We rent small assembly and inspection stations to factories, where they are re-rigged often and handled roughly.
We need a compact electric slide table, with its controller and cable, to position and push tooling on them.

1. Volume: 3,000 sets a year.
2. Stroke 100 mm, horizontal. It carries 8 kg fixed anywhere on the table's hole pattern, at up to 200 mm/s.
3. It pushes with 55 N.
4. People lean on extended tables: it must take a static tipping moment of 43 N m along the stroke.
5. It returns to a taught position within 0.1 mm, approached from the same side.
6. The slide, retracted and without leads, stays within 240 mm long, 85 mm wide and 55 mm high. The set weighs at most 2 kg without the long cable.
7. Our station plates have four holes in line at 44 mm pitch, for M5 bolts from above or M6 from below. Two 4 mm pins, 3 mm high, stand 88 mm apart, 40 mm beside that line.
8. Our tooling needs four pairs of M5 threads on top, 44 mm apart along the stroke and 24 mm across, and two M5 threads 29 mm apart in the front face.
9. Supply is 24 V DC, 60 W at peak. Signals are 24 V PNP. The controller clips to 35 mm top-hat rail (EN 60715, 7.5 mm high) and takes at most 40 mm of it.
10. Duty is two shifts in dry, dusty halls at 5 to 40 °C. No lead may flex with the stroke.
11. The station's stop circuit must cut motor power. A technician must then be able to move the table with a common hand tool, opening nothing.
12. Our workshop must be able to replace drive parts with hand tools, without disturbing the guide.
13. The maker is a precision machining and moulding shop. It cannot roll threads, and its bench staff cannot align each drive to its guide.

The designer's answer:

## What the loads ask

Coordinates: x runs back from the front face, y = 0 is the table's centre line, z = 0 the mounting face.

- **Payload.** The worst place is the front pair of threads at full stroke, 133 mm from the guide's middle: 8 × 9.81 × 0.133 = 10.4 N m.
- **Leaning.** 43 N m is four times that, so it sizes the guide.
- **Push.** 55 N sizes the drive. Accelerating about 8.6 kg at 3 m/s² takes only 26 N.

## Fitting a motor into 240 × 85 × 55 mm

| Choice | Taken | Alternative | Why it loses |
|---|---|---|---|
| Motor | beside the screw, inside the body | in line behind it | the body ends at x = 194; motor and encoder add 65 mm, making 259 mm |
| Drive | screw, 5 mm a turn | toothed belt pulling the table | a 20-tooth pulley needs 55 N × 6.37 mm = 0.35 N m; the motor holds 0.12 |
| Screw | sliding | ball screw | a ball nut has no radial float, so each drive would have to be aligned to its guide |
| Guide | raceways ground into the table | bought size 12 rail on the body | 37 mm body, 13 mm carriage and 6.5 mm deck make 56.5 mm |
| Controller | separate, on the rail | inside the slide | the room ahead of the motor is about 112 × 31 × 30 mm; the board is 118 × 57 mm |

The screw lies at y = -12 and the motor at y = 22.5. Between their rooms stands a web, 11 mm wide along the rod's bore, which carries the station bolts and the guide's screws. The motor stays still, so no lead flexes.

## A table that is its own rail

The table wraps over a 62 mm guide block fixed to the body. Each side has one loaded row of 21 balls, 3 mm in diameter, and a return passage. Gothic arches touch the balls at 45 degrees, so each row carries load up, down and sideways.

With rows at 3.02 mm pitch, 43 N m puts 43,000 × 30.2 / 14,045 = 92 N vertically on each end ball, or 131 N along its contact. The contact pressure is estimated at 2,700 MPa and has to be tested. The table's weakest section, through a pair of M5 threads and the pin hole between them, sees about 43,000 × 7.2 / 2,840 = 109 MPa.

Two M5 screws hold the block from below. When it tips about its end, the farther one carries 43,000 × 42 / (20² + 42²) = 835 N, well within the preload of about 6,000 N usual for M5 in class 8.8.

Rubber lips wipe the raceways at both ends. With the table retracted, its 9.5 mm holes line up with the four station bolts, two of which pass down through the block.

## From motor to end plate

A 28 mm square step motor drives the screw through two 20-tooth pulleys and a 55-tooth belt, which fix the centres at 35 mm. At 2,400 rpm, a 5 mm lead gives 200 mm/s.

The screw is 8 mm in diameter with two starts. At a friction of 0.15 its efficiency is about 55%:

- 55 N needs 55 × 0.005 / (2π × 0.55) = 0.08 N m.
- The motor's 0.12 N m holding torque gives 83 N at stall.

The bronze nut is least engaged when retracted, with about 4.5 turns, both starts counted, over 86 mm². Pressure is then 55 / 86 = 0.64 MPa.

Two 626 bearings take the thrust. A shim between their inner rings takes up their play. A threaded ring clamps the outer rings against each other, so its clamping force does not pass through the balls.

The nut pushes a tubular rod, and the rod pushes the end plate. The stall force acts 15.6 mm below the ball line and 12 mm beside the centre line, which adds 83 × 0.0156 = 1.3 N m in pitch and 83 × 0.012 = 1.0 N m in yaw.

## No fitter to align the drive

A pilot centres the rod in the end plate, and two dowels locate the plate on the table. The guide block is pushed against one flank of its seat. The remaining error is estimated at 0.15 mm. The nut has 0.1 mm of axial play on flanks leaning 15 degrees, so it floats 0.05 / tan 15° = 0.19 mm each way. That play is also the backlash.

The nut meets the screw's collar 1 mm before the stroke begins and a stop on the screw's free end 1 mm after it ends. Homing runs gently against a stop, without a switch.

## Pieces at 3,000 sets a year

| Piece | Material | Process and what it asks |
|---|---|---|
| Body | aluminium 6063-T6 | extruded, milled, anodised; hollows run full length |
| Table, guide block | stainless steel 420 | milled, hardened, ground; raceways open to the wheel |
| End plate | aluminium 6061-T6 | milled, anodised |
| Lead screw | stainless steel 420 | turned, hardened, polished; thread relief at the collar |
| Feed nut | phosphor bronze | turned |
| Rod | stainless steel 304 | drawn tube, tapped at both ends |
| Socket, both stoppers | steel 11SMnPb30 | turned, nickel plated |
| Motor plate | steel DC01 | laser-cut, zinc plated; open slots |
| Guide covers | PA6-GF30 | moulded; the core forms the ball turns |
| Return guides, rail latch | acetal | moulded |
| End and pulley covers, controller case and base, rail adapter | PC-ABS V0 | moulded; draft and even walls |
| Grommet, hoods | TPE | moulded; undercuts strip out of the mould |
| Scraper lips | NBR | compression moulded |
| Scraper plates | stainless steel 304 | stamped |
| Latch spring | stainless steel 304 | coiled |
| Face sheet | PET | die-cut |
| Controller board | FR4 | etched, reflowed |

Motor with encoder, belt, pulleys, bearings, balls, fasteners and connectors are bought.

## Leads and controller

Two 5 mm leads turn round behind the motor, run along a 7.2 × 11.4 mm channel beside it and leave through a grommet. The long cable's plugs are keyed and latch.

The board stands upright in the case, which keeps the controller 35 mm wide. Opening the stop input is to take the supply off both motor bridges; that circuit isn't in the model yet.

## Building and repairing it

1. Bearings, nut, end stop, rod and socket are assembled on the screw, and the group enters the body from the rear.
2. The filled guide is screwed down from below. End cover and end plate follow.
3. The motor slides in on its slotted plate. Belt and pulleys go on together, and the motor is drawn aside to tension the belt.
4. The pulley cover closes the rear.

For repair, the pulley cover comes off over the leads through a notch. Belt and motor then come out to the rear. So does the screw group, once the rod's front screw and the threaded ring are out. The guide stays bolted down.

## Check against the brief

- **Volume:** processes suit it; not costed.
- **Stroke and payload:** stroke met, 100 mm. The payload gives 10.4 N m at the worst place; the guide's life under it is to be tested.
- **Speed:** the ratio gives 200 mm/s; motor torque at 2,400 rpm is to be tested.
- **Push:** to be tested at every speed. 55 N takes two thirds of the holding torque, and a running step motor gives less than that torque. Its torque curve at 24 V must be had before release; if that falls below 0.08 N m plus the drag of belt, bearings and lips at any speed up to 2,400 rpm, a stronger motor is needed.
- **43 N m:** to be tested; the raceways are 420 steel at 55 HRC, softer than bearing steel, and the pressure they bear without denting must be worked out first.
- **Repeatability:** to be tested. An encoder pulse is 5 / 800 = 0.006 mm, but reversing adds the 0.1 mm backlash.
- **Size:** met; 212.7 × 74.5 × 50 mm over the grommet.
- **Mass:** 1.8 kg estimated against 2 kg allowed, to be weighed.
- **Station and tooling holes:** met: four holes at 44 mm pitch, pin holes 88 mm apart and 40 mm beside them, four M5 pairs at 44 × 24 mm, front threads 29 mm apart. The M6 threads are cut in 5.3 mm holes so that M5 bolts pass, which leaves about 65% of the thread height. Tooling bolts may enter the table by 6.5 mm at most, or they can meet the guide block.
- **Power:** missed on paper. The motor rail peaks at 2.5 A × 24 V = 60 W and the logic adds 3.6 W. The motor's share must be held to 2.35 A.
- **Signals and rail:** rail width met, 35 of 40 mm. The latch's hold, with its nose 0.9 mm under the flange, is to be tested. The signals are planned as PNP and are to be tested with the board.
- **Duty and heat:** nut wear and the temperatures of the controller and the enclosed motor at 40 °C are to be tested.
- **Leads:** met; none moves.
- **Stop and hand movement:** the stop circuit and its delay are to be tested. Hand movement is met: through an open 4 mm hole a screwdriver turns the slotted motor shaft, 5 mm of travel a turn.
- **Service:** met by the order above; a new motor also needs its connector crimped on.
- **Maker's limits:** met for the thread, which is cut. That the nut's float covers the alignment error in every set is to be tested, once a tolerance sum has replaced the estimated 0.15 mm.

Weak spots: the rod has no scraper, so dust can enter its 0.5 mm gap; this stays open until the end cover gets a scraper, which isn't drawn yet. The screw can be driven back and there is no brake, so the table must not hold a vertical load with power off. A full-speed run into a stop is unproven; the blow on the end stop's M3 screw and the bearings has to be calculated before release.

design.py (build123d, millimetres) builds the pieces and their assembly, and ends with product, the parts list, where each made piece names the folder of its shop programs. Its other words: bodies: what moves as one, the first standing still; joins: how the copies of a body hold; joints: a tree, each at 0 in the pose drawn; flexible: thin and springy; stops: copies that meet at the end of a range; couples: gears, screws, belts and cables; springs: their two ends; cables: drawn only; order: each copy with the way it comes from, and how far; show: about six seconds of the product at work; stands: false if it is held, hung or bolted down; mounted: what a wall, door or bench holds; in_place: wound, tied or threaded where it sits; carries: the load of its use; yearly: how many are made in a year; spec: the ratings, loads, sizes and flows of such a product; lead: screwed in along its way; drives: what moves each axis; tools: tool points with their payload. Part 1 of 3:

FILE: design.py
"""Electric slide table, size 16 with 100 mm stroke, with its step motor controller and actuator cable."""

import math

from build123d import *


# x runs from the end plate's face to the cable end, y = 0 is the table's centre line, z = 0 the mounting face.
STROKE, OVERTRAVEL = 100, 1
PITCH = {2: 0.4, 2.5: 0.45, 3: 0.5, 4: 0.7, 5: 0.8, 6: 1}  # ISO 261 coarse threads
CLEARANCE = {2: 2.2, 2.5: 2.9, 3: 3.4, 4: 4.5, 5: 5.5}
EDGE = 0.3  # broken edges and lead-ins
DRAFT, SHUT_OFF = 1, 3  # moulded faces lean by the first, and by the second where the mould's halves shut on each other beside them
UP = (Align.CENTER, Align.CENTER, Align.MIN)

# Body
BODY_X, BODY_L, BODY_H, NEAR, FAR = 13, 181, 37, -25, 47.5
BODY_END = BODY_X + BODY_L
CORNER = [(5, 0), (3.6, 0.9), (2.8, 3.3), (1, 3.7), (0, 4.9)]  # in from the side, in from top or underside
PANEL_DEPTH, PANEL_RAMP = 0.4, 0.5
SIDE_PANEL, TOP_PANEL = (7.5, 29.5), (24, 39.5)
FOOT_PANELS = [(-14.5, -7.5), (7.5, 36)]
MOTOR_ROOM = [(6.5, 3.5, 2), (37.5, 3.5, 2), (37.5, 11.8, 1), (44.7, 11.8, 1.5), (44.7, 23.2, 1.5), (37.5, 23.2, 1), (37.5, 33.5, 2), (6.5, 33.5, 2)]  # with the cable channel
LIGHT_ROOM = [(-17, 3.5, 2), (-6.8, 3.5, 2), (-6.8, 12.2, 2), (-17, 12.2, 2)]
SCREW_Y, SCREW_Z, ROD_BORE = -12, 24.5, 15
HOLE_PITCH = 44
MOUNT_X = [30 + k * HOLE_PITCH for k in range(4)]
MOUNT_THREAD, MOUNT_DEPTH, MOUNT_BORE = 6, 12, 5.3  # M6 from below, cut in the ISO 273 fine clearance hole for M5 from above
ACCESS_D, MOUNT_SEAT_Z = 9.5, 30.5  # counterbore for M5
FOOT_DOWEL, FOOT_DOWEL_Y, FOOT_DOWEL_DEPTH = 4, 40, 4  # 4 H9 for ISO 2338 pins
SLOT_PLAY = 1  # a dowel slot is so much longer than wide
FRONT_SCREWS = [(-20.5, 8.5), (43, 8.5), (43, 28.5)]
REAR_SCREWS = [FRONT_SCREWS[0], FRONT_SCREWS[2]]
COVER_TAP, PLATE_TAP = (2.5, 7.5, 9), (3, 6, 8)  # thread, its depth, depth drilled

# Table and end plate
END_PLATE_T, END_PLATE_W, END_PLATE_SIDE_Z, END_PLATE_LOW_Z = 8, 45, 20.5, 16
TABLE_L, TABLE_W, TABLE_TOP, TABLE_LOW = 191.5, 44.6, 50, 37.5
TABLE_CHAMFER, BAND_W, BAND_Z = 2, 44, 44.5
LAND_H, LAND_W, ROW_Y = 0.3, 8, 12
DECK_Z = TABLE_TOP - LAND_H
CHANNEL_W, CHANNEL_Z, ROOT_R = 30, 43.5, 0.5
WORK_THREAD, WORK_X = 5, [19 + k * HOLE_PITCH for k in range(4)]
WORK_DOWEL, WORK_DOWEL_Z = 5, 45  # 5 H9 for ISO 2338 pins
TABLE_SCREWS, TABLE_TAP = [(-17.7, 45), (17.7, 45)], (4, 8, 10)
TABLE_DOWELS, DOWEL_D, DOWEL_L, DOWEL_OUT = [(-11, 46.6), (11, 46.6)], 3, 8, 3  # ISO 2338 pins locate the end plate
TABLE_REAMED, PLATE_REAMED, DRILLED_ON = DOWEL_L - DOWEL_OUT, DOWEL_OUT + 0.2, 1  # each pin is shut in between two blind holes
PILOT_D, PILOT_L, PILOT_DEPTH, PILOT_PLAY = 11, 1.5, 1.2, 0.02  # the socket's pilot centres the rod in an H7 recess of the end plate
TOOL_HOLES = [(-14.5, 33), (14.5, 33)]  # M5
COUNTERBORE = {4: (7.5, 4.4), 5: (9, 5.2)}

# Ball guide
BALL, BALL_Y, BALL_Z, BALL_PITCH, BALLS_IN_ROW = 3, 14.6, 40.1, 3.02, 21
TURN_R, TURN_BALL_ANGLE, PASSAGE_D = 2.8, 40, 3.4  # a ball lies at this angle on either side of each turn's apex
RETURN_Y, TURN_Y = BALL_Y - 2 * TURN_R, BALL_Y - TURN_R
ARCH_R, ARCH_GROOVE = 1.6, (0.6, 0.3)  # gothic arches of 0.53 ball diameters that touch at 45 degrees, and the grease groove at their apex
ARCH_SHIFT = (ARCH_R - BALL / 2) * math.sin(math.radians(45))
RACE_MOUTH = 3.8  # the lead-in of raceways and return passages
BLOCK_MID, BLOCK_L, BLOCK_W, SEAT_Z, BLOCK_TOP = (MOUNT_X[0] + MOUNT_X[1]) / 2, 62, 28.4, 36.5, 43
SEAT_W = BLOCK_W + 0.06  # the block is pushed against the near flank while its screws are tightened
BLOCK_SCREW_X, BLOCK_SCREW_SEAT = (-11, 11), 12.5
CAP_T, CAP_SCREW_Y, CAP_TAP, CAP_BOSS = 5.5, 4.5, (2, 3.8, 4.8), 3.8
CAP_SPIGOT, CAP_RECESS = 0.7, (CAP_BOSS + 0.1, 0.8)  # two spigots line each cover up with the passages
CAP_LOW, CAP_HIGH = SEAT_Z + 0.2 - BALL_Z, BLOCK_TOP + 0.2 - BALL_Z
SPOOL_R, SPOOL_H = 1.9, 4.4
SPOOL_GATE, SPOOL_NOTCH = (0.8, 0.6), (1.8, 1.1)  # the return guide's gate, and the notch of the cover into which its stub points, wide and deep
CAP_GATE_X, CAP_GATE, GATE_RELIEF = 7.5, (2, 1.2), (4, 0.5)  # the cover's gate, and the recess under it in the body's seat
GATE_RELIEFS = [(BLOCK_MID + way * (BLOCK_L / 2 + CAP_T - CAP_GATE[1] / 2), way * CAP_GATE_X) for way in (-1, 1)]
LIP_T, LIP_SQUEEZE, SCRAPER_T = 1, 0.2, 0.5
LIP_EDGE, LIP_FREE, LIP_PRELOAD = 0.3, 0.9, 0.1  # the thin edge that bends in the raceway

# Screw drive
SCREW_D, SCREW_CORE, LEAD, STARTS, FLANK = 8, 5.8, 5, 2, 30
NUT_BORE, NUT_MAJOR, NUT_MOUTH, BACKLASH = 6.3, 8.5, 8.7, 0.1  # the nut floats 0.19 each way on its flanks
FLANK_D = (NUT_BORE + SCREW_D) / 2
GROOVE_W = (LEAD / STARTS + BACKLASH) / 2
GROOVE_TIP = GROOVE_W - (FLANK_D - SCREW_CORE) * math.tan(math.radians(FLANK / 2))
BEARING_ID, BEARING_OD, BEARING_W, BEARING_RING = 6, 19, 6, 10.2
SHIM_T = 0.1  # between the inner rings, chosen for each pair to take up its play; the outer rings are clamped against each other
STOPPER_THREAD, STOPPER_L, STOPPER_NOSE, STOPPER_BORE, STOPPER_SLOT = 21, 7.5, 3, 16, (2.5, 1.5)
STOPPER_TAP = (5, 6.5)  # depth of its thread in the body, and of the core bore through which the bearings pass
FINE = 1  # pitch of the M12 and M21 threads
BEARING_STACK, BEARING_SEAT = 2 * BEARING_W + SHIM_T, STOPPER_L + 2 * BEARING_W
SHOULDER_X = BODY_END - BEARING_SEAT
COLLAR_L, RELIEF_L, NUT_L, FLANGE_L = 3, 7.5, 19, 4
COLLAR_D, ABUTMENT = 12, (8.5, 0.5)  # the collar stops the nut on its solid face; its step bears on the inner ring
THREAD_END = -(COLLAR_L + NUT_L + STROKE + 2 * OVERTRAVEL)  # from the shoulder
TIP_D, TIP_L, TIP_TAP = 5, 3, (3, 7.5, 9)
LOCK_PITCH, SHAFT_D, SHAFT_FLAT = 0.75, 5, 2
SET_SCREW, SET_SCREW_L = 3, 5
ORIGIN_D, ORIGIN_L = 10.6, 5
ROD_D, ROD_ID, ROD_THREAD, SPANNER, SOCKET_L, SOCKET_TAP, SOCKET_RELIEF = 14, 11, 12, 12, 19, 5, 7
NUT_X = SHOULDER_X - COLLAR_L - OVERTRAVEL - NUT_L
ROD_X = END_PLATE_T - PILOT_DEPTH + PILOT_L + FLANGE_L
ROD_L = NUT_X + NUT_L - FLANGE_L - ROD_X
ROD_TAPPED = (SOCKET_L - FLANGE_L + 2, NUT_L - FLANGE_L + 2)

# Belt drive and motor
TEETH, BELT_PITCH, BELT_TEETH, BELT_W, BELT_X = 20, 2, 55, 6, 201.4
BELT_BACK, BELT_LAND, BELT_TOOTH = 0.38, 0.25, [(0.2, 0.7), (0.46, 0.47), (0.58, 0)]
PITCH_R = TEETH * BELT_PITCH / (2 * math.pi)
CENTRES = (BELT_TEETH - TEETH) * BELT_PITCH / 2
MOTOR_Z = 18.5
BELT_SLOPE = math.degrees(math.asin((SCREW_Z - MOTOR_Z) / CENTRES))
MOTOR_Y = SCREW_Y + CENTRES * math.cos(math.radians(BELT_SLOPE))
PULLEY_OD, PULLEY_FACE, TOOTH_DEPTH, TOOTH_GAP, PULLEY_BORE = 12.22, 7, 0.75, (1.3, 1.12), 5.02  # GT2, 20 teeth
HUB_D, HUB_L, PULLEY_FLANGE_T = 15, 5, 1
PULLEY_L = HUB_L + PULLEY_FACE + PULLEY_FLANGE_T
PULLEY_X = BELT_X - PULLEY_FACE / 2 - HUB_L
SHAFT_START, FLAT_START = PULLEY_X - SHOULDER_X, 0.6
MOTOR_S, MOTOR_L, MOTOR_FRONT, MOTOR_REAR, ENCODER_L = 28, 51, 8, 9, 14  # NEMA 11 flange
MOTOR_HOLES, MOTOR_PILOT, MOTOR_TAP, MOTOR_SHAFT_L, ROTOR_D = 23, 22, 3.5, 15, 15
MOTOR_BEARING = (SHAFT_D, 13, 4)
PILOT_HOLE = MOTOR_PILOT + 0.3
MOTOR_SCREWS = [(a * MOTOR_HOLES / 2, b * MOTOR_HOLES / 2) for a in (-1, 1) for b in (-1, 1)]
MOTOR_PLATE_T, TENSION = 1.5, (-0.5, 1)  # the plate slides 1 in while pulleys and belt go on together, and up to 0.5 out to tighten the belt
PLATE_SUNK = 3.5  # it lies in a pocket of the body, which leaves the pulleys room for their hubs
MOTOR_FACE = BODY_END - PLATE_SUNK
PLATE_POCKET = [(0.3, 3.2, 3), (44, 3.2, 3), (44, 20, 3), (38, 20), (38, 33.8, 3), (0.3, 33.8, 3)]
PLATE_SCREWS = [(3.5, 8.5), (3.5, 21.8), (40.5, 8.5)]  # the second is reached between the belt's spans
PLATE_EDGES, PLATE_Z, PLATE_TAB_Z = (1.5, 37.2, 43), (3.8, 33.2), (4.8, 12.2)  # near edge, far edge and the end of its tab

# Covers
END_COVER_T, COVER_L, COVER_WALL, COVER_SEAT, WELL_D = 2.5, 16.5, 1.6, 2, 5.4
COVER_BEVEL, NEAR_BEVEL_Y, FAR_BEVEL_Y = 10.5, -17, 36.9  # the corners are bevelled from this x to these y
COVER_INSIDE = [(5.6, 1.6), (4.9, 2), (4.1, 4.7), (1.9, 5.2), (COVER_WALL, 5.6)]
LEAD_D, LEAD_Y, LEAD_Z = 5, 41, 17.5
WINDOW, OVERRIDE_D = (7.2, 12), 4  # the grommet's window, and the hole through which a screwdriver turns the motor
BACK_PANEL, BACK_PANEL_Y = (20, 7, 0.3), 4  # the sunk field in the cover's back
GROMMET_T, GROMMET_H, GROMMET_END_Y, BARB = 2.2, 15, 30, 0.6
GROMMET_X, LEAD_GRIP = 0.3, 0.5  # where its leg ends

# Controller; x along its face, y across it, from its middle
CONTROLLER_AT = Pos(108.8, 67.5, 0) * Rot(Z=2)
ADAPTER_H, BASE_T, CASE_H, CASE_WALL = 7.5, 2.5, 62, 2
CASE_Z = ADAPTER_H + BASE_T
FACE_Z = CASE_Z + CASE_H
CASE_FOOT, CASE_FACE, CASE_R, CASE_EDGE_R = (132, 35), (128, 30), 4, 2.2
SHEET, SHEET_T, SHEET_R = (120, 24), 0.3, 2.5
LUGS, LUG_HOLE, LUG_X = (150, 30), 3.4, 70.5
LUG_WELL, LUG_SINK = 6.2, 0.8
PEGS, PEG_D = [(-8, -9), (8, -9)], 2.4  # they locate the base on the adapter
WEB_SCREW_X, WEB_BOSS, BASE_RIB = (-8, 8), (6.5, 5), (1.8, 8)  # two screws take a pull on the plugs straight to the rail's hooks
VENT, VENT_Y, VENT_Z = (4, 2), (-7.8, -2.6, 2.6, 7.8), 12.5  # the end walls are top and bottom when the controller hangs on its rail
HOOK_Y, HOOK_W, CATCH_Z = (-4.5, 4.5), 4, (17, 19.5)
HOOK = [(61.9, CASE_Z), (63.85, CASE_Z), (63.6, 17.25), (64.5, 17.25), (64.45, 17.7), (63.4, 19.3), (62.7, 19.3), (62.55, CASE_Z + 0.7)]
BOARD, BOARD_T, BOARD_Y, BOARD_Z = (118, 57), 1.6, 6.5, 11.5
BOARD_TOP = BOARD_Z + BOARD[1]
BASE_FORKS, CASE_FORKS, FORK_T, FORK_PLAY = (-54, 0, 54), (-14.5, 56.5), 1.4, 0.15
LAMPS, LAMP_Y = (-57, -53.8), 5.3  # they shine through the face sheet
IO_X, SERIAL_X, ENCODER_X, MOTOR_X, POWER_X = -35, -3, 14.4, 30.6, 45.4
FACE_WINDOWS = [[(-52, -1.9, 0.5), (-18, -1.9, 0.5), (-18, 6.9, 0.5), (-52, 6.9, 0.5)],
                [(-11, -5.9, 0.5), (26.7, -5.9, 0.3), (26.7, -8.1, 0.5), (34.5, -8.1, 0.5), (34.5, -5.9, 0.3), (37.6, -5.9, 0.5), (37.6, -1.9, 0.5), (53, -1.9, 0.5), (53, 7.4, 0.5), (-11, 7.4, 0.5)]]
FACE_AT = CONTROLLER_AT * Pos(Z=FACE_Z)
LEVER_X, LEVER_Y, LEVER_Z, LEVER_OPEN = 13, 2, 1.5, (28, 40)
POWER_POLES = [(k - 2) * 2.5 for k in range(5)]
MOTOR_MOUTH, MOTOR_PINS = (11.4, 10.8, 9), (3.7, 4.5, 3, 2, 0.9)
ENCODER_MOUTH, ENCODER_PINS = (16.2, 10.2, 8), (2, 2, 8, 2, 0.5)
POWER_MOUTH, POWER_GRIP = (12.8, 6, 6), 0.04  # the header's mouth
PLUG_LATCH_W, ENCODER_KEYS = 5, (-5.5, 5.5)  # the plugs' latches, and the ribs that key the encoder plug
RAIL_W, RAIL_Z, RAIL_HOOK_W, RAIL_GRIP = 35.4, 4.5, 16, 1.6  # top-hat rail TH 35-7.5 to EN 60715, with flanges 1 thick
RAIL_HOOK_Z, RAIL_STOP, TAIL_RISE = (3, 3.55), 1.3, 3  # the fixed hook's wedge, the low wall opposite, and the tail's relief for tilting it on by 6 degrees
FLOOR_T, LATCH_W, LATCH_TOP, LATCH_TRAVEL, TRACK_X, BOSS_D = 1.6, 25.2, 3.8, 5, 20.5, 7
ROOT_FILLET, TRACK_R = FLOOR_T / 2, 1  # the inside corners of the adapter's pockets, and the two upright ones of its track
GATE_GROOVE = (3, 0.4)  # the latch's gate is sunk in its side, wide and deep
NOSE_X, NOSE_Z, NOSE_WEDGE, NOSE_RAMP = (15.6, 19.6), (0.8, 3.3), 12, 40  # the latch's nose rides over the flange on its ramp and clamps it with its wedge
TAB_X, TAB_Z, TAB_T = (75.5, 79.5, 90.5), 4.9, 2.6  # the latch's finger tab rises from the first x to the second and ends at the third
SPRING_X, SPRING_L, SPRING_D, SPRING_WIRE, SPRING_Z, SPRING_FREE = 36, 24, 5.4, 0.7, 4.4, 34

HOOD = [(0, 24.6, 19.6, 3), (24, 24, 19, 3), (28, 22.8, 18.3, 3.5), (42, 14.2, 13.6, 5.6), (47, 12.7, 12.7, 6.1), (61, 12.2, 12.2, 5.9)]  # along, wide, narrow, corner radius
HOOD_WALL, PLUG_L, PLUG_NOSE, PLUG_OFFSET = 1.05, 22, (16.5, 14, 6), -1.9  # the nose stands off centre, so it enters one way only
PLUG_ARM, PLUG_CATCH = (7.6, 8.8), (3, 0.7)  # the latch beside it, and its barb's distance and height; it is pressed open through the hood
BEAD_Z, BEAD_W, BEAD_H = 8, 2, 0.6  # a bead inside the hood snaps into a groove of the connector
CABLE_D, SLEEVE_L, BUNDLE_D = 8, 26, 20.8
COIL = [(194, -61, 7), (233, -20, 12), (250, 22, 9), (244, 66, 6), (222, 105, 4), (186, 131, 4), (142, 141, 4), (98, 145, 4), (54, 133, 4), (19, 106, 4), (-11, 72, 4), (-28, 34, 4), (-28, -12, 4), (-10, -51, 4), (27, -77, 4), (69, -89, 4), (113, -85, 4), (157, -73, 4), (194, -48, 4),
        (228, -19, 6), (227, 25, 4), (210, 68, 4), (174, 97, 4), (126, 105, 4), (80, 105, 4), (38, 91, 4), (7, 60, 4), (-16, 24, 4), (-13, -23, 4), (17, -57, 5), (58, -79, 8), (106, -77, 9), (150, -65, 8), (188, -41, 6),
        (222, -14, 8), (227, 31, 12), (211, 74, 12), (174, 100, 12), (128, 111, 12), (83, 110, 12), (41, 96, 12), (8, 64, 12), (-11, 27, 11), (-11, -19, 11), (19, -50, 17), (60, -67, 29), (104, -73, 28), (148, -64, 20), (188, -45, 15),
        (222, -15, 16), (234, 28, 17), (223, 70, 15), (191, 102, 12), (147, 119, 12), (106, 125, 12), (62, 116, 12), (21, 96, 12), (-6, 63, 12), (-23, 22, 11), (-29, -19, 11), (-3, -53, 13), (36, -77, 15), (76, -90, 17), (119, -86, 21), (161, -73, 19), (196, -50, 16),
        (228, -18, 19), (240, 24, 13), (233, 71, 11), (205, 108, 11), (164, 127, 12), (120, 139, 12), (73, 141, 12), (29, 127, 8), (-5, 99, 5), (-29, 60, 4), (-40, 20, 4)]
UPPER_LEAD = [(211, 41, 20), (223, 36, 21), (230, 20, 25), (230, -4, 28), (217, -25, 28), (201, -33, 25), (165, -37, 18), (140, -41, 15)]
LOWER_LEAD = [(210, 41, 15), (220, 34, 16), (224, 18, 20), (224, -2, 26), (214, -19, 27), (200, -29, 23), (168, -36, 13), (140, -41, 10)]


def lying(at, heading, dip=0, roll=0):
    """A place whose z axis points along the heading, dipped below the level, and rolled about itself."""
    return Pos(*at) * Rot(Z=heading) * Rot(Y=90 + dip) * Rot(Z=roll)


LEAD_HOOD_AT = lying((67, -66.8, HOOD[0][1] / 2), 20)
CABLE_HOOD_AT = lying((107, -114.7, 16), 27, 5, -20)
SLEEVE_AT = lying((-38.5, -12, 5), -85)
MOTOR_HOUSING_AT = lying((8.5, -78.5, 17), -17, -25, 10)
ENCODER_HOUSING_AT = lying((1.5, -76.5, 5), -40, 0, 90)
TIE_AT = Pos(227, -17, 12.3) * Rot(Z=-33) * Rot(Y=-165)


def outline(points):
    """A face through (u, v) corners; a third number rounds that corner."""
    clockwise = sum(a[0] * b[1] - a[1] * b[0] for a, b in zip(points, points[1:] + points[:1])) < 0
    with BuildSketch() as face:
        Polygon(*[p[:2] for p in (points[::-1] if clockwise else points)], align=None)
        for u, v, radius in (p for p in points if len(p) == 3):
            fillet(face.vertices().sort_by_distance((u, v, 0))[0], radius)
    return face.sketch


def mirrored(half):
    """The whole outline from its half at positive u."""
    return half + [(-p[0], *p[1:]) for p in reversed(half)]


def turned(profile):
    """A solid of revolution from (radius, z) corners."""
    with BuildPart() as solid:
        revolve(Plane.XZ * outline(profile), Axis.Z)
    return solid.part


def along_x(x, y, z, way=1):
    """A place whose z axis points along the stroke and whose x axis lies across it."""
    return Location(Plane((x, y, z), x_dir=(0, 1, 0), z_dir=(way, 0, 0)))


def tapped(d, depth, drilled):
    """The room of a countersunk blind thread, down from z = 0."""
    core = (d - PITCH[d]) / 2
    return turned([(0, 0), (d / 2 + 0.2, 0), (d / 2, -0.2), (d / 2, -depth), (core, -depth), (core, -drilled), (0, -drilled - core * math.tan(math.radians(20)))])


def bored(d, depth, edge=EDGE):
    """The room of a flat-bottomed hole with a lead-in, down from z = 0."""
    return turned([(0, 0), (d / 2 + edge, 0), (d / 2, -edge), (d / 2, -depth), (0, -depth)])


def thread_grooves(root_d, open_d, start, turns):
    """The grooves of the right-hand feed thread, one solid a turn; the first is centred on z = start at +x."""
    mouth = GROOVE_TIP + abs(open_d - root_d) * math.tan(math.radians(FLANK / 2))
    section = Plane.XZ * outline([(root_d / 2, -GROOVE_TIP / 2), (open_d / 2, -mouth / 2), (open_d / 2, mouth / 2), (root_d / 2, GROOVE_TIP / 2)])
    turn = Solid.sweep(section.face(), Wire([Edge.make_helix(LEAD, LEAD, FLANK_D / 2)]), is_frenet=True)
    return [Pos(Z=start + k * LEAD) * Rot(Z=360 * n / STARTS) * turn for k in range(turns) for n in range(STARTS)]


def raceways(way):
    """The sections of both gothic arches; way is 1 where their apexes point away from the centre line."""
    with BuildSketch() as arch:
        with Locations((-ARCH_SHIFT, ARCH_SHIFT)):
            Circle(ARCH_R)
        with Locations((-ARCH_SHIFT, -ARCH_SHIFT)):
            Circle(ARCH_R, mode=Mode.INTERSECT)
        Rectangle(BALL / 2 + ARCH_GROOVE[1], ARCH_GROOVE[0], align=(Align.MIN, Align.CENTER))
    return [Pos(side * BALL_Y, BALL_Z) * Rot(Z=90 - 90 * side * way) * arch.sketch for side in (-1, 1)]


def lead_in(d):
    """The room of a 90 degree countersink, down from z = 0."""
    return turned([(0, 0), (d / 2, 0), (0, -d / 2)])


def dowel_hole(reamed):
    r, core, drilled = DOWEL_D / 2, DOWEL_D / 2 - 0.1, reamed + DRILLED_ON
    return turned([(0, 0), (r + EDGE, 0), (r, -EDGE), (r, -reamed), (core, -reamed), (core, -drilled), (0, -drilled - core * math.tan(math.radians(20)))])


def stepped(corner=CORNER):
    """The four stepped corners of the body's section, anticlockwise from the far foot."""
    return ([(FAR - u, v) for u, v in corner], [(FAR - u, BODY_H - v) for u, v in reversed(corner)],
            [(NEAR + u, BODY_H - v) for u, v in corner], [(NEAR + u, v) for u, v in reversed(corner)])


def body_section():
    def panel(a, b):
        ramp = math.copysign(PANEL_RAMP, b - a)
        return [(a, 0), (a + ramp, PANEL_DEPTH), (b - ramp, PANEL_DEPTH), (b, 0)]

    far_foot, far_top, near_top, near_foot = [[(*p, 0.8) for p in corner] for corner in stepped()]
    return (far_foot + [(FAR - d, z) for z, d in panel(*SIDE_PANEL)] + far_top + [(y, BODY_H - d) for y, d in panel(*TOP_PANEL[::-1])]
            + near_top + [(NEAR + d, z) for z, d in panel(*SIDE_PANEL[::-1])] + near_foot + [p for span in FOOT_PANELS for p in panel(*span)])


def body_profile():
    with BuildSketch() as profile:
        add(outline(body_section()))
        add([outline(MOTOR_ROOM), outline(LIGHT_ROOM)], mode=Mode.SUBTRACT)
        with Locations((SCREW_Y, SCREW_Z)):
            Circle(ROD_BORE / 2, mode=Mode.SUBTRACT)
    return profile.sketch


def make_body():
    with BuildPart() as body:
        extrude(Plane.YZ * body_profile(), BODY_L, (1, 0, 0))
        with Locations((BODY_L / 2, 0, SEAT_Z)):  # the guide block's seat
            Box(BODY_L, SEAT_W, 1, align=UP, mode=Mode.SUBTRACT)
        with Locations(*[(x - BODY_X, y, SEAT_Z - GATE_RELIEF[1]) for x, y in GATE_RELIEFS]):  # room for the gate stubs of the guide covers
            Cylinder(GATE_RELIEF[0] / 2, GATE_RELIEF[1], align=UP, mode=Mode.SUBTRACT)
        with Locations(*[(x - BODY_X, 0, SEAT_Z) for x in MOUNT_X]):
            add([bored(ACCESS_D, SEAT_Z - MOUNT_SEAT_Z), bored(MOUNT_BORE, SEAT_Z)], mode=Mode.SUBTRACT)
        with Locations(*[Pos(x - BODY_X, 0, 0) * Rot(X=180) for x in MOUNT_X]):
            add(bored(MOUNT_THREAD, MOUNT_DEPTH, 0.2), mode=Mode.SUBTRACT)
        with Locations(*[Pos(BLOCK_MID + x - BODY_X, 0, 0) * Rot(X=180) for x in BLOCK_SCREW_X]):
            add([bored(ACCESS_D, BLOCK_SCREW_SEAT), bored(CLEARANCE[5], BODY_H)], mode=Mode.SUBTRACT)
        with BuildSketch():
            with Locations((MOUNT_X[0] - BODY_X, FOOT_DOWEL_Y)):
                Circle(FOOT_DOWEL / 2)
            with Locations((MOUNT_X[2] - BODY_X, FOOT_DOWEL_Y)):
                SlotCenterToCenter(SLOT_PLAY, FOOT_DOWEL)
        extrude(amount=FOOT_DOWEL_DEPTH, mode=Mode.SUBTRACT)
        with Locations(along_x(BODY_L, SCREW_Y, SCREW_Z)):
            add([bored(STOPPER_THREAD, STOPPER_TAP[0]), bored(STOPPER_THREAD - FINE, STOPPER_TAP[1])], mode=Mode.SUBTRACT)
        with Locations(along_x(BODY_L - STOPPER_TAP[1], SCREW_Y, SCREW_Z)):
            add(bored(BEARING_OD, BEARING_SEAT - STOPPER_TAP[1], EDGE + 0.1), mode=Mode.SUBTRACT)
        extrude(Plane.YZ.offset(BODY_L) * outline(PLATE_POCKET), PLATE_SUNK, (-1, 0, 0), mode=Mode.SUBTRACT)
        with Locations(*[along_x(0, y, z, -1) for y, z in FRONT_SCREWS], *[along_x(BODY_L, y, z) for y, z in REAR_SCREWS]):
            add(tapped(*COVER_TAP), mode=Mode.SUBTRACT)
        with Locations(*[along_x(BODY_L - PLATE_SUNK, y, z) for y, z in PLATE_SCREWS]):
            add(tapped(*PLATE_TAP), mode=Mode.SUBTRACT)
    return body.part


def make_table():
    side, flange, land = TABLE_W / 2, CHANNEL_W / 2, LAND_W / 2
    top = [(ROW_Y - land, DECK_Z), (ROW_Y - land, TABLE_TOP), (ROW_Y + land, TABLE_TOP), (ROW_Y + land, DECK_Z), (side - TABLE_CHAMFER, DECK_Z), (side, DECK_Z - TABLE_CHAMFER)]
    band = [(side, BAND_Z), (BAND_W / 2, BAND_Z), (BAND_W / 2, TABLE_LOW)]
    channel = [(flange, TABLE_LOW), (flange, CHANNEL_Z, ROOT_R)]
    with BuildPart() as table:
        with BuildSketch(Plane.YZ):
            add(outline(mirrored(top + band + channel)))
            add(raceways(1), mode=Mode.SUBTRACT)
        extrude(amount=TABLE_L)
        with Locations(*[along_x(0, y, BALL_Z, -1) for y in (-BALL_Y, BALL_Y)]):
            add(lead_in(RACE_MOUTH), mode=Mode.SUBTRACT)
        with Locations(*[along_x(0, y, z, -1) for y, z in TABLE_DOWELS]):
            add(dowel_hole(TABLE_REAMED), mode=Mode.SUBTRACT)
        with Locations(*[(x - END_PLATE_T, y, TABLE_TOP) for x in WORK_X for y in (-ROW_Y, ROW_Y)]):
            add(bored(WORK_THREAD, TABLE_TOP - CHANNEL_Z, 0.2), mode=Mode.SUBTRACT)
        with Locations(*[(x - END_PLATE_T, 0, DECK_Z) for x in MOUNT_X]):
            add(bored(ACCESS_D, DECK_Z - CHANNEL_Z, 0.2), mode=Mode.SUBTRACT)
        with BuildSketch(Plane.XY.offset(WORK_DOWEL_Z)):
            with Locations((WORK_X[0] - END_PLATE_T, 0)):
                Circle(WORK_DOWEL / 2)
            with Locations((WORK_X[1] - END_PLATE_T, 0)):
                SlotCenterToCenter(SLOT_PLAY, WORK_DOWEL)
        extrude(amount=DECK_Z - WORK_DOWEL_Z, mode=Mode.SUBTRACT)
        with Locations(*[along_x(0, y, z, -1) for y, z in TABLE_SCREWS]):
            add(tapped(*TABLE_TAP), mode=Mode.SUBTRACT)
    return table.part


def end_plate_outline():
    side = END_PLATE_W / 2
    return mirrored([(side - 5, END_PLATE_LOW_Z, 1.5), (side - 3.5, END_PLATE_SIDE_Z, 3.5), (side, END_PLATE_SIDE_Z, 0.5), (side, DECK_Z - TABLE_CHAMFER), (side - TABLE_CHAMFER, DECK_Z)])


def make_end_plate():
    with BuildPart() as plate:
        extrude(Plane.YZ * outline(end_plate_outline()), END_PLATE_T, (1, 0, 0))
        for d, places in ((4, TABLE_SCREWS), (5, [(SCREW_Y, SCREW_Z)])):
            with Locations(*[along_x(0, y, z, -1) for y, z in places]):
                CounterBoreHole(CLEARANCE[d] / 2, COUNTERBORE[d][0] / 2, COUNTERBORE[d][1], END_PLATE_T)
        with Locations(*[along_x(0, y, z, -1) for y, z in TOOL_HOLES]):
            add(bored(WORK_THREAD, END_PLATE_T, 0.2), mode=Mode.SUBTRACT)
        with Locations(*[along_x(END_PLATE_T, y, z) for y, z in TABLE_DOWELS]):
            add(dowel_hole(PLATE_REAMED), mode=Mode.SUBTRACT)
        with Locations(along_x(END_PLATE_T, SCREW_Y, SCREW_Z)):
            add(bored(PILOT_D, PILOT_DEPTH), mode=Mode.SUBTRACT)
    return plate.part


def make_guide_block():
    with BuildPart() as block:
        with BuildSketch(Plane.YZ):
            add(outline(mirrored([(BLOCK_W / 2, SEAT_Z), (BLOCK_W / 2, BLOCK_TOP)])))
            add(raceways(-1), mode=Mode.SUBTRACT)
            with Locations((-RETURN_Y, BALL_Z), (RETURN_Y, BALL_Z)):
                Circle(PASSAGE_D / 2, mode=Mode.SUBTRACT)
        extrude(amount=BLOCK_L / 2, both=True)
        for d, places in ((ACCESS_D, [x - BLOCK_MID for x in MOUNT_X[:2]]), (5, BLOCK_SCREW_X)):
            with Locations(*[(x, 0, BLOCK_TOP) for x in places]):
                add(bored(d, BLOCK_TOP - SEAT_Z), mode=Mode.SUBTRACT)
        with Locations(*[along_x(way * BLOCK_L / 2, y, BALL_Z, way) for way in (-1, 1) for y in (-CAP_SCREW_Y, CAP_SCREW_Y)]):
            add([tapped(*CAP_TAP), bored(*CAP_RECESS, 0.1)], mode=Mode.SUBTRACT)
        with Locations(*[along_x(way * BLOCK_L / 2, side * y, BALL_Z, way) for way in (-1, 1) for side in (-1, 1) for y in (RETURN_Y, BALL_Y)]):
            add(lead_in(RACE_MOUTH), mode=Mode.SUBTRACT)
    return block.part


def wiper_points(gap, radius=()):
    """The guide's section about the ball line, with a round tongue that reaches into each raceway to within the gap."""
    side, r = BLOCK_W / 2, BALL / 2 - gap
    tongue = [(side, -r, *radius), (BALL_Y + r, -r, r - 0.05), (BALL_Y + r, r, r - 0.05), (side, r, *radius)]
    return mirrored([(side, CAP_LOW, *radius), *tongue, (side, CAP_HIGH, *radius)])


def guide_cover_pocket():
    """Cores out the cover between its screws."""
    with BuildPart() as pocket:
        with BuildSketch(Plane.XY.offset(CAP_T)):
            RectangleRounded(3.6, 3.6, 0.6)
        extrude(amount=1.5 - CAP_T, taper=DRAFT)
    return pocket.part


def make_guide_cover():
    with BuildPart() as cover:  # z = 0 lies on the block's end
        extrude(Plane.XY.offset(CAP_T) * outline(wiper_points(0.2)), -CAP_T, taper=0.6)
        with Locations((-TURN_Y, 0, 0), (TURN_Y, 0, 0)):
            Torus(TURN_R, PASSAGE_D / 2, rotation=(90, 0, 0), mode=Mode.SUBTRACT)
            Cylinder(TURN_R, PASSAGE_D + 0.02, rotation=(90, 0, 0), mode=Mode.SUBTRACT)
            Cylinder(SPOOL_R + 0.1, SPOOL_H + 0.2, rotation=(90, 0, 0), mode=Mode.SUBTRACT)
            Box(SPOOL_NOTCH[0], 2 * SPOOL_H, SPOOL_NOTCH[1], align=UP, mode=Mode.SUBTRACT)  # through both walls, so the return guide lies either way round
        with Locations((-BALL_Y - 1, 0, 0), (BALL_Y + 1, 0, 0)):  # the scoops end in a land
            Box(2.9, 4.8, 2.6, align=UP, mode=Mode.SUBTRACT)
        add(guide_cover_pocket(), mode=Mode.SUBTRACT)
        with Locations((-CAP_SCREW_Y, 0, -CAP_SPIGOT), (CAP_SCREW_Y, 0, -CAP_SPIGOT)):
            Cylinder(CAP_BOSS / 2, CAP_SPIGOT, align=UP)
        with Locations((-CAP_SCREW_Y, 0, CAP_T), (CAP_SCREW_Y, 0, CAP_T)):
            Cylinder(CAP_BOSS / 2, LIP_T - LIP_SQUEEZE, align=UP)
            Cylinder(CLEARANCE[2] / 2, 3 * CAP_T, mode=Mode.SUBTRACT)
    return cover.part


def make_return_guide():
    with BuildPart() as guide:
        Cylinder(SPOOL_R, SPOOL_H, rotation=(90, 0, 0))
        Torus(TURN_R, PASSAGE_D / 2, rotation=(90, 0, 0), mode=Mode.SUBTRACT)
        split(bisect_by=Plane.XY, keep=Keep.TOP)
    return guide.part


def make_scraper_lip():
    with BuildPart() as lip:
        extrude(outline(wiper_points(LIP_FREE - LIP_PRELOAD)), LIP_T, (0, 0, 1))
        extrude(Plane.XY.offset(LIP_T / 2) * outline(wiper_points(-LIP_PRELOAD)), LIP_EDGE / 2, both=True)
        with Locations((-CAP_SCREW_Y, 0), (CAP_SCREW_Y, 0)):
            Hole(CAP_BOSS / 2 + 0.05)
    return lip.part


def scraper_points():
    return wiper_points(0.35, (0.3,))


def make_scraper_plate():
    with BuildPart() as plate:
        extrude(outline(scraper_points()), SCRAPER_T, (0, 0, 1))
        with Locations((-CAP_SCREW_Y, 0), (CAP_SCREW_Y, 0)):
            Hole(CLEARANCE[2] / 2)
    return plate.part


def make_lead_screw():
    r, core, journal, shaft, tip = SCREW_D / 2, SCREW_CORE / 2 - 0.1, BEARING_ID / 2, SHAFT_D / 2, THREAD_END - TIP_L
    end, relief, collar, abutment, step = SHAFT_START + PULLEY_L, -COLLAR_L - RELIEF_L, COLLAR_D / 2, ABUTMENT[0] / 2, ABUTMENT[1]
    with BuildPart() as screw:  # z = 0 is the bearing shoulder
        add(turned([(0, tip), (TIP_D / 2 - 0.2, tip), (TIP_D / 2, tip + 0.2), (TIP_D / 2, THREAD_END), (r, THREAD_END), (r, relief), (0, relief)]))
        add(thread_grooves(SCREW_CORE, SCREW_D + 0.6, THREAD_END - LEAD, math.ceil((relief - THREAD_END) / LEAD) + 2), mode=Mode.SUBTRACT, clean=False)
        add(turned([(0, relief), (core, relief), (core, -COLLAR_L), (collar, -COLLAR_L), (collar, -step), (abutment, -step), (abutment, 0), (journal, 0), (journal, SHAFT_START + shaft - journal),
                    (shaft, SHAFT_START), (shaft, end - EDGE), (shaft - EDGE, end), (0, end)]), clean=False)
        with Locations((SHAFT_FLAT, 0, SHAFT_START + FLAT_START)):
            Box(2, SHAFT_D, PULLEY_L, align=(Align.MIN, Align.CENTER, Align.MIN), mode=Mode.SUBTRACT)
        with Locations(Pos(Z=tip) * Rot(X=180)):
            add(tapped(*TIP_TAP), mode=Mode.SUBTRACT)
    return screw.part


def rod_end(length):
    """An M12 x 1 spigot from z = 0, with its relief and a flange with two flats."""
    r, root, neck = ROD_THREAD / 2, ROD_THREAD / 2 - 0.7, length - FLANGE_L
    with BuildPart() as end:
        add(turned([(0, 0), (root, 0), (r, 0.7), (r, neck - 2), (root, neck - 2), (root, neck), (ROD_D / 2, neck), (ROD_D / 2, length - EDGE), (ROD_D / 2 - EDGE, length), (0, length)]))
        with Locations((0, SPANNER / 2 + 1, neck), (0, -SPANNER / 2 - 1, neck)):
            Box(ROD_D, 2, FLANGE_L, align=UP, mode=Mode.SUBTRACT)
    return end.part


def make_feed_nut():
    with BuildPart() as nut:
        add(rod_end(NUT_L))
        Hole(NUT_BORE / 2)
        with Locations(Rot(X=180), Pos(Z=NUT_L)):  # no feather edge of the thread meets a stop
            add(lead_in(NUT_MOUTH), mode=Mode.SUBTRACT)
        for groove in thread_grooves(NUT_MAJOR, NUT_BORE - 0.6, -LEAD, math.ceil(NUT_L / LEAD) + 2):
            add(groove, mode=Mode.SUBTRACT, clean=False)
    return nut.part


def make_socket():
    pilot, end = (PILOT_D - PILOT_PLAY) / 2, SOCKET_L + PILOT_L
    with BuildPart() as socket:
        add(rod_end(SOCKET_L))
        add(turned([(0, SOCKET_L), (pilot, SOCKET_L), (pilot, end - EDGE), (pilot - EDGE, end), (0, end)]))
        Cylinder(CLEARANCE[SOCKET_TAP] / 2, SOCKET_RELIEF, align=UP, mode=Mode.SUBTRACT)
        with Locations((0, 0, end)):
            add(bored(SOCKET_TAP, end, 0.2), mode=Mode.SUBTRACT)
    return socket.part


def make_rod():
    r, bore, thread = ROD_D / 2, ROD_ID / 2, ROD_THREAD / 2
    front, rear = ROD_TAPPED[0], ROD_L - ROD_TAPPED[1]
    with BuildPart() as rod:
        revolve(Plane.XZ * outline([(thread + 0.1, 0), (r - 0.2, 0), (r, 0.2), (r, ROD_L - 0.2), (r - 0.2, ROD_L), (thread + 0.1, ROD_L), (thread, ROD_L - 0.1),
                                    (thread, rear), (bore, rear), (bore, front), (thread, front), (thread, 0.1)]), Axis.Z)
    return rod.part


def make_origin_stopper():
    with BuildPart() as stopper:  # z = 0 meets the nut
        Cylinder(ORIGIN_D / 2, ORIGIN_L, align=UP)
        chamfer(stopper.edges().filter_by(GeomType.CIRCLE), EDGE)
        Hole(CLEARANCE[3] / 2)
        with Locations(Rot(X=180)):
            add(bored(TIP_D + 0.1, TIP_L + 0.3), mode=Mode.SUBTRACT)
    return stopper.part


def make_bearing_stopper():
    r, nose, bore = STOPPER_THREAD / 2, BEARING_OD / 2 - 0.2, STOPPER_BORE / 2
    with BuildPart() as stopper:  # z = 0 presses the outer ring
        revolve(Plane.XZ * outline([(bore, 0), (nose, 0), (nose, STOPPER_NOSE), (r, STOPPER_NOSE + r - nose), (r, STOPPER_L - 0.6), (r - 0.6, STOPPER_L), (bore, STOPPER_L)]), Axis.Z)
        with Locations((0, 0, STOPPER_L - STOPPER_SLOT[1])):
            Box(2 * STOPPER_THREAD, *STOPPER_SLOT, align=UP, mode=Mode.SUBTRACT)
    return stopper.part


def motor_plate_outline():
    """The plate, with an open slot for each of its screws."""
    (near, far, tab), (low, high), r = PLATE_EDGES, PLATE_Z, CLEARANCE[3] / 2

    def slot(edge, end, z, way):
        return [(edge, z - way * r, 0.8), (end, z - way * r, r - 0.1), (end, z + way * r, r - 0.1), (edge, z + way * r, 0.8)]

    (y0, z0), (y1, z1), (y2, z2) = PLATE_SCREWS
    return [(near, low, 2), (far, low, 0.5), (far, PLATE_TAB_Z[0], 0.4), (tab, PLATE_TAB_Z[0], 0.8), *slot(tab, y2 + TENSION[0] - r, z2, 1), (tab, PLATE_TAB_Z[1], 0.8), (far, PLATE_TAB_Z[1], 0.8),
            (far, high, 2.5), (near, high, 2), *slot(near, y1 + TENSION[1] + r, z1, -1), *slot(near, y0 + TENSION[1] + r, z0, -1)]


def make_motor_plate():
    with BuildPart() as plate:
        with BuildSketch():
            add(outline(motor_plate_outline()))
            with Locations((MOTOR_Y, MOTOR_Z)):
                Circle(PILOT_HOLE / 2, mode=Mode.SUBTRACT)
                with Locations(*MOTOR_SCREWS):
                    Circle(CLEARANCE[2.5] / 2, mode=Mode.SUBTRACT)
        extrude(amount=MOTOR_PLATE_T)
    return plate.part


def make_end_cover():
    (y0, z0, r), (y1, z1, _) = MOTOR_ROOM[0], MOTOR_ROOM[6]
    with BuildPart() as cover:  # x = 0 lies on the body
        extrude(Plane.YZ * outline(sum(stepped(), [])), -END_COVER_T, taper=DRAFT)
        with BuildSketch(Plane.YZ):  # a spigot locates it in the motor's room
            with Locations(((y0 + y1) / 2, (z0 + z1) / 2)):
                RectangleRounded(y1 - y0 - 0.8, z1 - z0 - 0.8, r)
                RectangleRounded(y1 - y0 - 3.2, z1 - z0 - 3.2, r - 1.2, mode=Mode.SUBTRACT)
        extrude(amount=2, taper=3 * DRAFT)
        with Locations(along_x(-END_COVER_T, SCREW_Y, SCREW_Z, -1)):
            Hole(ROD_BORE / 2, END_COVER_T)
        with Locations(*[along_x(-END_COVER_T, y, z, -1) for y, z in FRONT_SCREWS]):
            CounterBoreHole(CLEARANCE[2.5] / 2, WELL_D / 2, 1, END_COVER_T)
    return cover.part


def cover_plan(inset):
    """The bevelled back of the pulley cover seen from above, so far inside its skin; the bevels run on past its sides."""
    points = []
    for side, y in ((NEAR, NEAR_BEVEL_Y), (FAR, FAR_BEVEL_Y)):
        slope = (side - y) / (COVER_L - COVER_BEVEL)
        shift = inset * math.hypot(1, 1 / slope)
        points.append([(x, y + slope * (COVER_L - x - shift)) for x in (-1, COVER_L - inset)])
    return points[0] + points[1][::-1]


def cover_shape(corner):
    rows = [(v, u) for u, v in corner]
    rows = [(rows[0][0] - 1, rows[0][1] + 1.5)] + rows[1:]
    rows += [(BODY_H - z, inset) for z, inset in reversed(rows)]
    with BuildPart() as shape:
        loft([Plane.XY.offset(z) * outline(cover_plan(inset)) for z, inset in rows], ruled=True)
        extrude(Plane.YZ * outline(sum(stepped(corner), [])), COVER_L + 1, taper=DRAFT * 0.7, mode=Mode.INTERSECT)
    return shape.part


def cover_room():
    """What the pulley cover encloses, less its two screw bosses."""
    with BuildPart() as room:
        add(cover_shape(COVER_INSIDE))
        with Locations(*[along_x(0, y, z) for y, z in REAR_SCREWS]):
            Cone(WELL_D / 2 + 1.2, WELL_D / 2 + 1.5, COVER_L, align=UP, mode=Mode.SUBTRACT)
        for y, z in REAR_SCREWS:  # each boss grows out of its corner
            out_y, out_z = math.copysign(5, y), math.copysign(5, z - BODY_H / 2)
            with BuildSketch(Plane.YZ.offset(COVER_L)):
                with Locations((y + out_y, z + out_z / 5)):
                    Rectangle(10, 6)
            extrude(amount=-COVER_L, taper=DRAFT, mode=Mode.SUBTRACT)
    return room.part


def lead_notch():
    """The notch from the pulley cover's rim to its window, which lets the cover come off the leads."""
    with BuildPart() as notch:
        with BuildSketch(Plane.YZ):
            with Locations((FAR, LEAD_Z)):
                Rectangle(2 * (FAR - LEAD_Y), LEAD_D + 0.4)
        extrude(amount=COVER_L, taper=-SHUT_OFF)
    return notch.part


def make_pulley_cover():
    with BuildPart() as cover:  # x = 0 lies on the body
        add(cover_shape(CORNER))
        add(cover_room(), mode=Mode.SUBTRACT)
        with Locations(*[along_x(COVER_SEAT, y, z) for y, z in REAR_SCREWS]):
            Cone(WELL_D / 2, WELL_D / 2 + 0.3, COVER_L, align=UP, mode=Mode.SUBTRACT)
            Cylinder(CLEARANCE[2.5] / 2, 2 * COVER_SEAT, mode=Mode.SUBTRACT)
        with Locations(along_x(COVER_L, MOTOR_Y, MOTOR_Z)):
            Hole(OVERRIDE_D / 2, 2 * COVER_WALL)
        with BuildSketch(Plane.YZ.offset(COVER_L)):
            with Locations((BACK_PANEL_Y, BODY_H / 2)):
                RectangleRounded(*BACK_PANEL[:2], 1)
        extrude(amount=-BACK_PANEL[2], mode=Mode.SUBTRACT)
        with BuildSketch(Plane.YZ.offset(COVER_BEVEL - 2)):
            with Locations((LEAD_Y, LEAD_Z)):
                RectangleRounded(*WINDOW, 1)
        extrude(amount=COVER_L, taper=-0.6, mode=Mode.SUBTRACT)
        add(lead_notch(), mode=Mode.SUBTRACT)
    return cover.part


def skin(y, out=0):
    """A point of the pulley cover's far bevel, or so far outside it."""
    slope = (COVER_L - COVER_BEVEL) / (FAR - FAR_BEVEL_Y)
    return COVER_L - slope * (y - FAR_BEVEL_Y) + out * math.hypot(1, slope), y


def grommet_seat():
    return [(GROMMET_X, FAR), skin(FAR - 0.12), skin(FAR_BEVEL_Y), (COVER_L, GROMMET_END_Y)]


def grommet_sides():
    """All that lies between the grommet's two leaning sides."""
    back = COVER_L + GROMMET_T
    with BuildPart() as slab:
        extrude(Plane.ZX * outline(mirrored([(GROMMET_H / 2 + back * math.tan(math.radians(SHUT_OFF)), 0), (GROMMET_H / 2, back)])), 2 * FAR, both=True)
    return slab.part


def make_grommet():
    inner, outer, nose = LEAD_Y - WINDOW[0] / 2, LEAD_Y + WINDOW[0] / 2, -COVER_WALL - 1.6
    flange = [*grommet_seat(), (COVER_L + GROMMET_T, GROMMET_END_Y + 0.6, 0.8), (COVER_L + GROMMET_T, FAR_BEVEL_Y + 0.6, 2), (*skin(FAR + 1.7, GROMMET_T), 2), (GROMMET_X, FAR + 2)]
    with BuildPart() as grommet:  # in the pulley cover's frame, about the leads' height
        extrude(outline(flange), GROMMET_H, both=True)
        add(grommet_sides(), mode=Mode.INTERSECT)
        extrude(outline([skin(inner, 0.5), skin(outer, 0.5), skin(outer, nose), skin(inner, nose)]), WINDOW[1] / 2, both=True)
        extrude(outline([skin(inner + 1, -COVER_WALL - 0.2), skin(outer - 1, -COVER_WALL - 0.2), skin(outer - 1, nose + 0.3), skin(inner + 1, nose + 0.3)]), WINDOW[1] / 2 + BARB, both=True)
        with BuildSketch(Plane.YZ.offset(COVER_BEVEL - 5)):
            with Locations((LEAD_Y, 0)):
                SlotCenterToCenter(LEAD_D, LEAD_D - LEAD_GRIP, rotation=90)
        extrude(amount=COVER_L, taper=-0.5, mode=Mode.SUBTRACT)
    return grommet.part


def hood_shape(wall):
    with BuildPart() as shape:
        for z, wide, narrow, r in HOOD:
            with BuildSketch(Plane.XY.offset(z)):
                RectangleRounded(wide - 2 * wall, narrow - 2 * wall, r - wall)
        loft(ruled=True)
    return shape.part

def hood_bead(play):
    """The bead, or with some play its groove."""
    _, wide, narrow, r = HOOD[0]
    inset = HOOD_WALL + 0.1 + BEAD_H + play
    with BuildPart() as bead:
        with BuildSketch(Plane.XY.offset(BEAD_Z - play)):
            RectangleRounded(wide - HOOD_WALL, narrow - HOOD_WALL, r - HOOD_WALL / 2)
            RectangleRounded(wide - 2 * inset, narrow - 2 * inset, r - inset, mode=Mode.SUBTRACT)
        extrude(amount=BEAD_W + 2 * play)
    return bead.part


def make_hood():
    with BuildPart() as hood:
        add(hood_shape(0))
        add(hood_shape(HOOD_WALL), mode=Mode.SUBTRACT)
        add(hood_bead(0))
    return hood.part


def case_shape(wall):
    with BuildPart() as shape:
        for z, (length, width) in ((CASE_Z, CASE_FOOT), (FACE_Z - wall, CASE_FACE)):
            with BuildSketch(Plane.XY.offset(z)):
                Rectangle(length - 2 * wall, width - 2 * wall)
        loft(ruled=True)
        fillet(shape.edges().group_by(Axis.Z)[1], CASE_R - wall)
        fillet(shape.faces().sort_by(Axis.Z)[-1].edges(), max(CASE_EDGE_R - wall, 0.6))
    return shape.part


def fork(x, root, mouth, seat, far):
    """A rib from the height root to the height mouth, slotted down to seat for the board's edge."""
    way, mid = math.copysign(1, mouth - root), BOARD_Y + BOARD_T / 2
    with BuildPart() as rib:
        with BuildSketch(Plane.XY.offset(root)):
            with Locations((x, (BOARD_Y - 3 + far) / 2)):
                Rectangle(FORK_T, far - BOARD_Y + 3)
        extrude(amount=mouth - root, taper=DRAFT)
        half = [(BOARD_T / 2 + FORK_PLAY, seat), (BOARD_T / 2 + 2 * FORK_PLAY, mouth - way), (BOARD_T / 2 + 0.8, mouth)]
        extrude(Plane.YZ.offset(x) * Pos(mid, 0) * outline(mirrored(half)), FORK_T, both=True, mode=Mode.SUBTRACT)
    return rib.part


def end_windows(way):
    """The catch windows and vents of one end wall."""
    with BuildPart() as windows:
        with Locations(*[(way * CASE_FOOT[0] / 2, y, CATCH_Z[0]) for y in HOOK_Y]):
            Box(8, HOOK_W + 1, CATCH_Z[1] - CATCH_Z[0], align=UP)
        with Locations(*[(way * CASE_FOOT[0] / 2, y, VENT_Z) for y in VENT_Y]):
            Box(8, *VENT, align=UP)
    return windows.part


def make_controller_case():
    with BuildPart() as case:
        add(case_shape(0))
        add(case_shape(CASE_WALL), mode=Mode.SUBTRACT)
        add([fork(x, FACE_Z - CASE_WALL, BOARD_TOP - 6, BOARD_TOP + 2 * FORK_PLAY, CASE_FACE[1] / 2 - 1) for x in CASE_FORKS])
        with BuildSketch(Plane.XY.offset(FACE_Z)):
            RectangleRounded(SHEET[0] + 0.6, SHEET[1] + 0.6, SHEET_R + 0.3)
        extrude(amount=-SHEET_T, mode=Mode.SUBTRACT)
        with BuildSketch(Plane.XY.offset(FACE_Z)):
            add([outline(window) for window in FACE_WINDOWS])
            with Locations(*[(x, LAMP_Y) for x in LAMPS]):
                Circle(0.8)
        extrude(amount=-CASE_WALL, mode=Mode.SUBTRACT)
        add([end_windows(way) for way in (-1, 1)], mode=Mode.SUBTRACT)
    return case.part


def make_face_sheet():
    with BuildPart() as sheet:
        with BuildSketch():
            RectangleRounded(*SHEET, SHEET_R)
            add([outline(window) for window in FACE_WINDOWS], mode=Mode.SUBTRACT)
        extrude(amount=SHEET_T)
    return sheet.part


def at_hooks(section):
    """A section along the controller at each of the four hooks, between sides that lean in toward the barb."""
    sides = [(HOOK_W / 2 + (HOOK[2][1] - z) * math.tan(math.radians(SHUT_OFF)), z) for z in (ADAPTER_H, CATCH_Z[1])]
    with BuildPart() as one:
        extrude(Plane.XZ * outline(section), HOOK_W, both=True)
        extrude(Plane.YZ * outline(mirrored(sides)), CASE_FOOT[0], both=True, mode=Mode.INTERSECT)
    return [Rot(Z=turn) * Pos(Y=y) * one.part for turn in (0, 180) for y in HOOK_Y]


def hook_windows():
    """The room under the barbs, through which the mould forms them."""
    (x0, z0), (x1, z1), (x2, _) = HOOK[1:4]
    lean = (z1 - ADAPTER_H) * math.tan(math.radians(SHUT_OFF))
    return at_hooks([(x0, ADAPTER_H), (x2 + 0.5 + lean, ADAPTER_H), (x2 + 0.5, z1), (x1, z1), (x0, z0)])


def lug_wells():
    """The screws' heads are sunk in the lugs."""
    with BuildPart() as wells:
        with Locations((-LUG_X, 0, CASE_Z - LUG_SINK), (LUG_X, 0, CASE_Z - LUG_SINK)):
            Cylinder(LUG_WELL / 2, LUG_SINK, align=UP)
    return wells.part


def web_screw_holes():
    with BuildPart() as holes:
        with Locations(*[(x, 0, ADAPTER_H) for x in WEB_SCREW_X]):
            Cone(1.2, 1.1, BASE_T + WEB_BOSS[1], align=UP)
    return holes.part


def make_controller_base():
    with BuildPart() as base:
        with BuildSketch(Plane.XY.offset(ADAPTER_H)) as floor:
            RectangleRounded(*CASE_FOOT, CASE_R)
            RectangleRounded(*LUGS, 3)
            with GridLocations(LUGS[0], 1, 2, 1):  # each lug has an open slot
                SlotCenterToCenter(LUGS[0] - 2 * LUG_X, LUG_HOLE, mode=Mode.SUBTRACT)
            fillet([v for v in floor.vertices() if abs(v.X) > LUG_X + 1 and abs(v.Y) < LUG_HOLE], 1)
            with Locations(*PEGS):
                Circle(PEG_D / 2 + 0.15, mode=Mode.SUBTRACT)
        extrude(amount=BASE_T)
        add(lug_wells(), mode=Mode.SUBTRACT)
        with BuildSketch(Plane.XY.offset(CASE_Z)):  # two ribs stiffen the base and locate the case
            with GridLocations(1, CASE_FOOT[1] - 2 * CASE_WALL - 0.3 - BASE_RIB[0], 1, 2):
                Rectangle(BOARD[0], BASE_RIB[0])
        extrude(amount=BASE_RIB[1], taper=2.5 * DRAFT)
        with Locations(*[(x, 0, CASE_Z) for x in WEB_SCREW_X]):
            Cone(WEB_BOSS[0] / 2, WEB_BOSS[0] / 2 - 0.1, WEB_BOSS[1], align=UP)
        add(web_screw_holes(), mode=Mode.SUBTRACT)
        add([fork(x, CASE_Z, BOARD_Z + 6, BOARD_Z, BOARD_Y + BOARD_T + 3) for x in BASE_FORKS])
        add(at_hooks(HOOK))
        add(hook_windows(), mode=Mode.SUBTRACT)
    return base.part


def tail(lift):
    """What lies under the adapter's rising tail, or under a face so much higher."""
    start, end = -RAIL_W / 2 - 4, -LUGS[0] / 2
    with BuildPart() as room:
        extrude(Plane.XZ * outline([(start, -1), (start, lift), (end, TAIL_RISE + lift), (end - 1, TAIL_RISE + lift), (end - 1, -1)]), LUGS[1], both=True)
    return room.part


def adapter_pockets():
    """A pocket at one end, the latch's track at the other, and the window over the fixed hook."""
    rail = RAIL_W / 2
    with BuildPart() as pockets:
        with BuildSketch(Plane.XY.offset(FLOOR_T)):
            with Locations((-(LUGS[0] / 2 + rail) / 2, 0)):
                RectangleRounded(LUGS[0] / 2 - rail - 4, LATCH_W + 0.6, 1.5)
        extrude(amount=ADAPTER_H, taper=-DRAFT)
        add(tail(FLOOR_T), mode=Mode.SUBTRACT)
        with BuildSketch(Plane.XY.offset(FLOOR_T)):
            with Locations((TRACK_X, 0)):
                RectangleRounded(LUGS[0] / 2, LATCH_W + 0.6, TRACK_R, align=(Align.MIN, Align.CENTER))
        extrude(amount=ADAPTER_H, taper=-SHUT_OFF)
        floors, walls = (pockets.faces().filter_by(kind).edges() for kind in (lambda face: face.normal_at().Z < -0.9, lambda face: abs(face.normal_at().Z) < 0.1))
        fillet([edge for edge in floors if edge in walls], ROOT_FILLET)
        with BuildSketch(Plane.XY.offset(RAIL_HOOK_Z[0])):
            with Locations((-rail, 0)):
                Rectangle(RAIL_GRIP + 0.5, RAIL_HOOK_W, align=(Align.MIN, Align.CENTER))
        extrude(amount=ADAPTER_H, taper=-SHUT_OFF)
    return pockets.part


def adapter_screw_holes():
    with BuildPart() as holes:
        with Locations((-LUG_X, 0, 0), (LUG_X, 0, 0)):
            Cone(1.1, 1.2, ADAPTER_H, align=UP)
        with Locations(*[(x, 0, RAIL_Z) for x in WEB_SCREW_X]):
            Cylinder(LUG_HOLE / 2, ADAPTER_H - RAIL_Z, align=UP)
    return holes.part
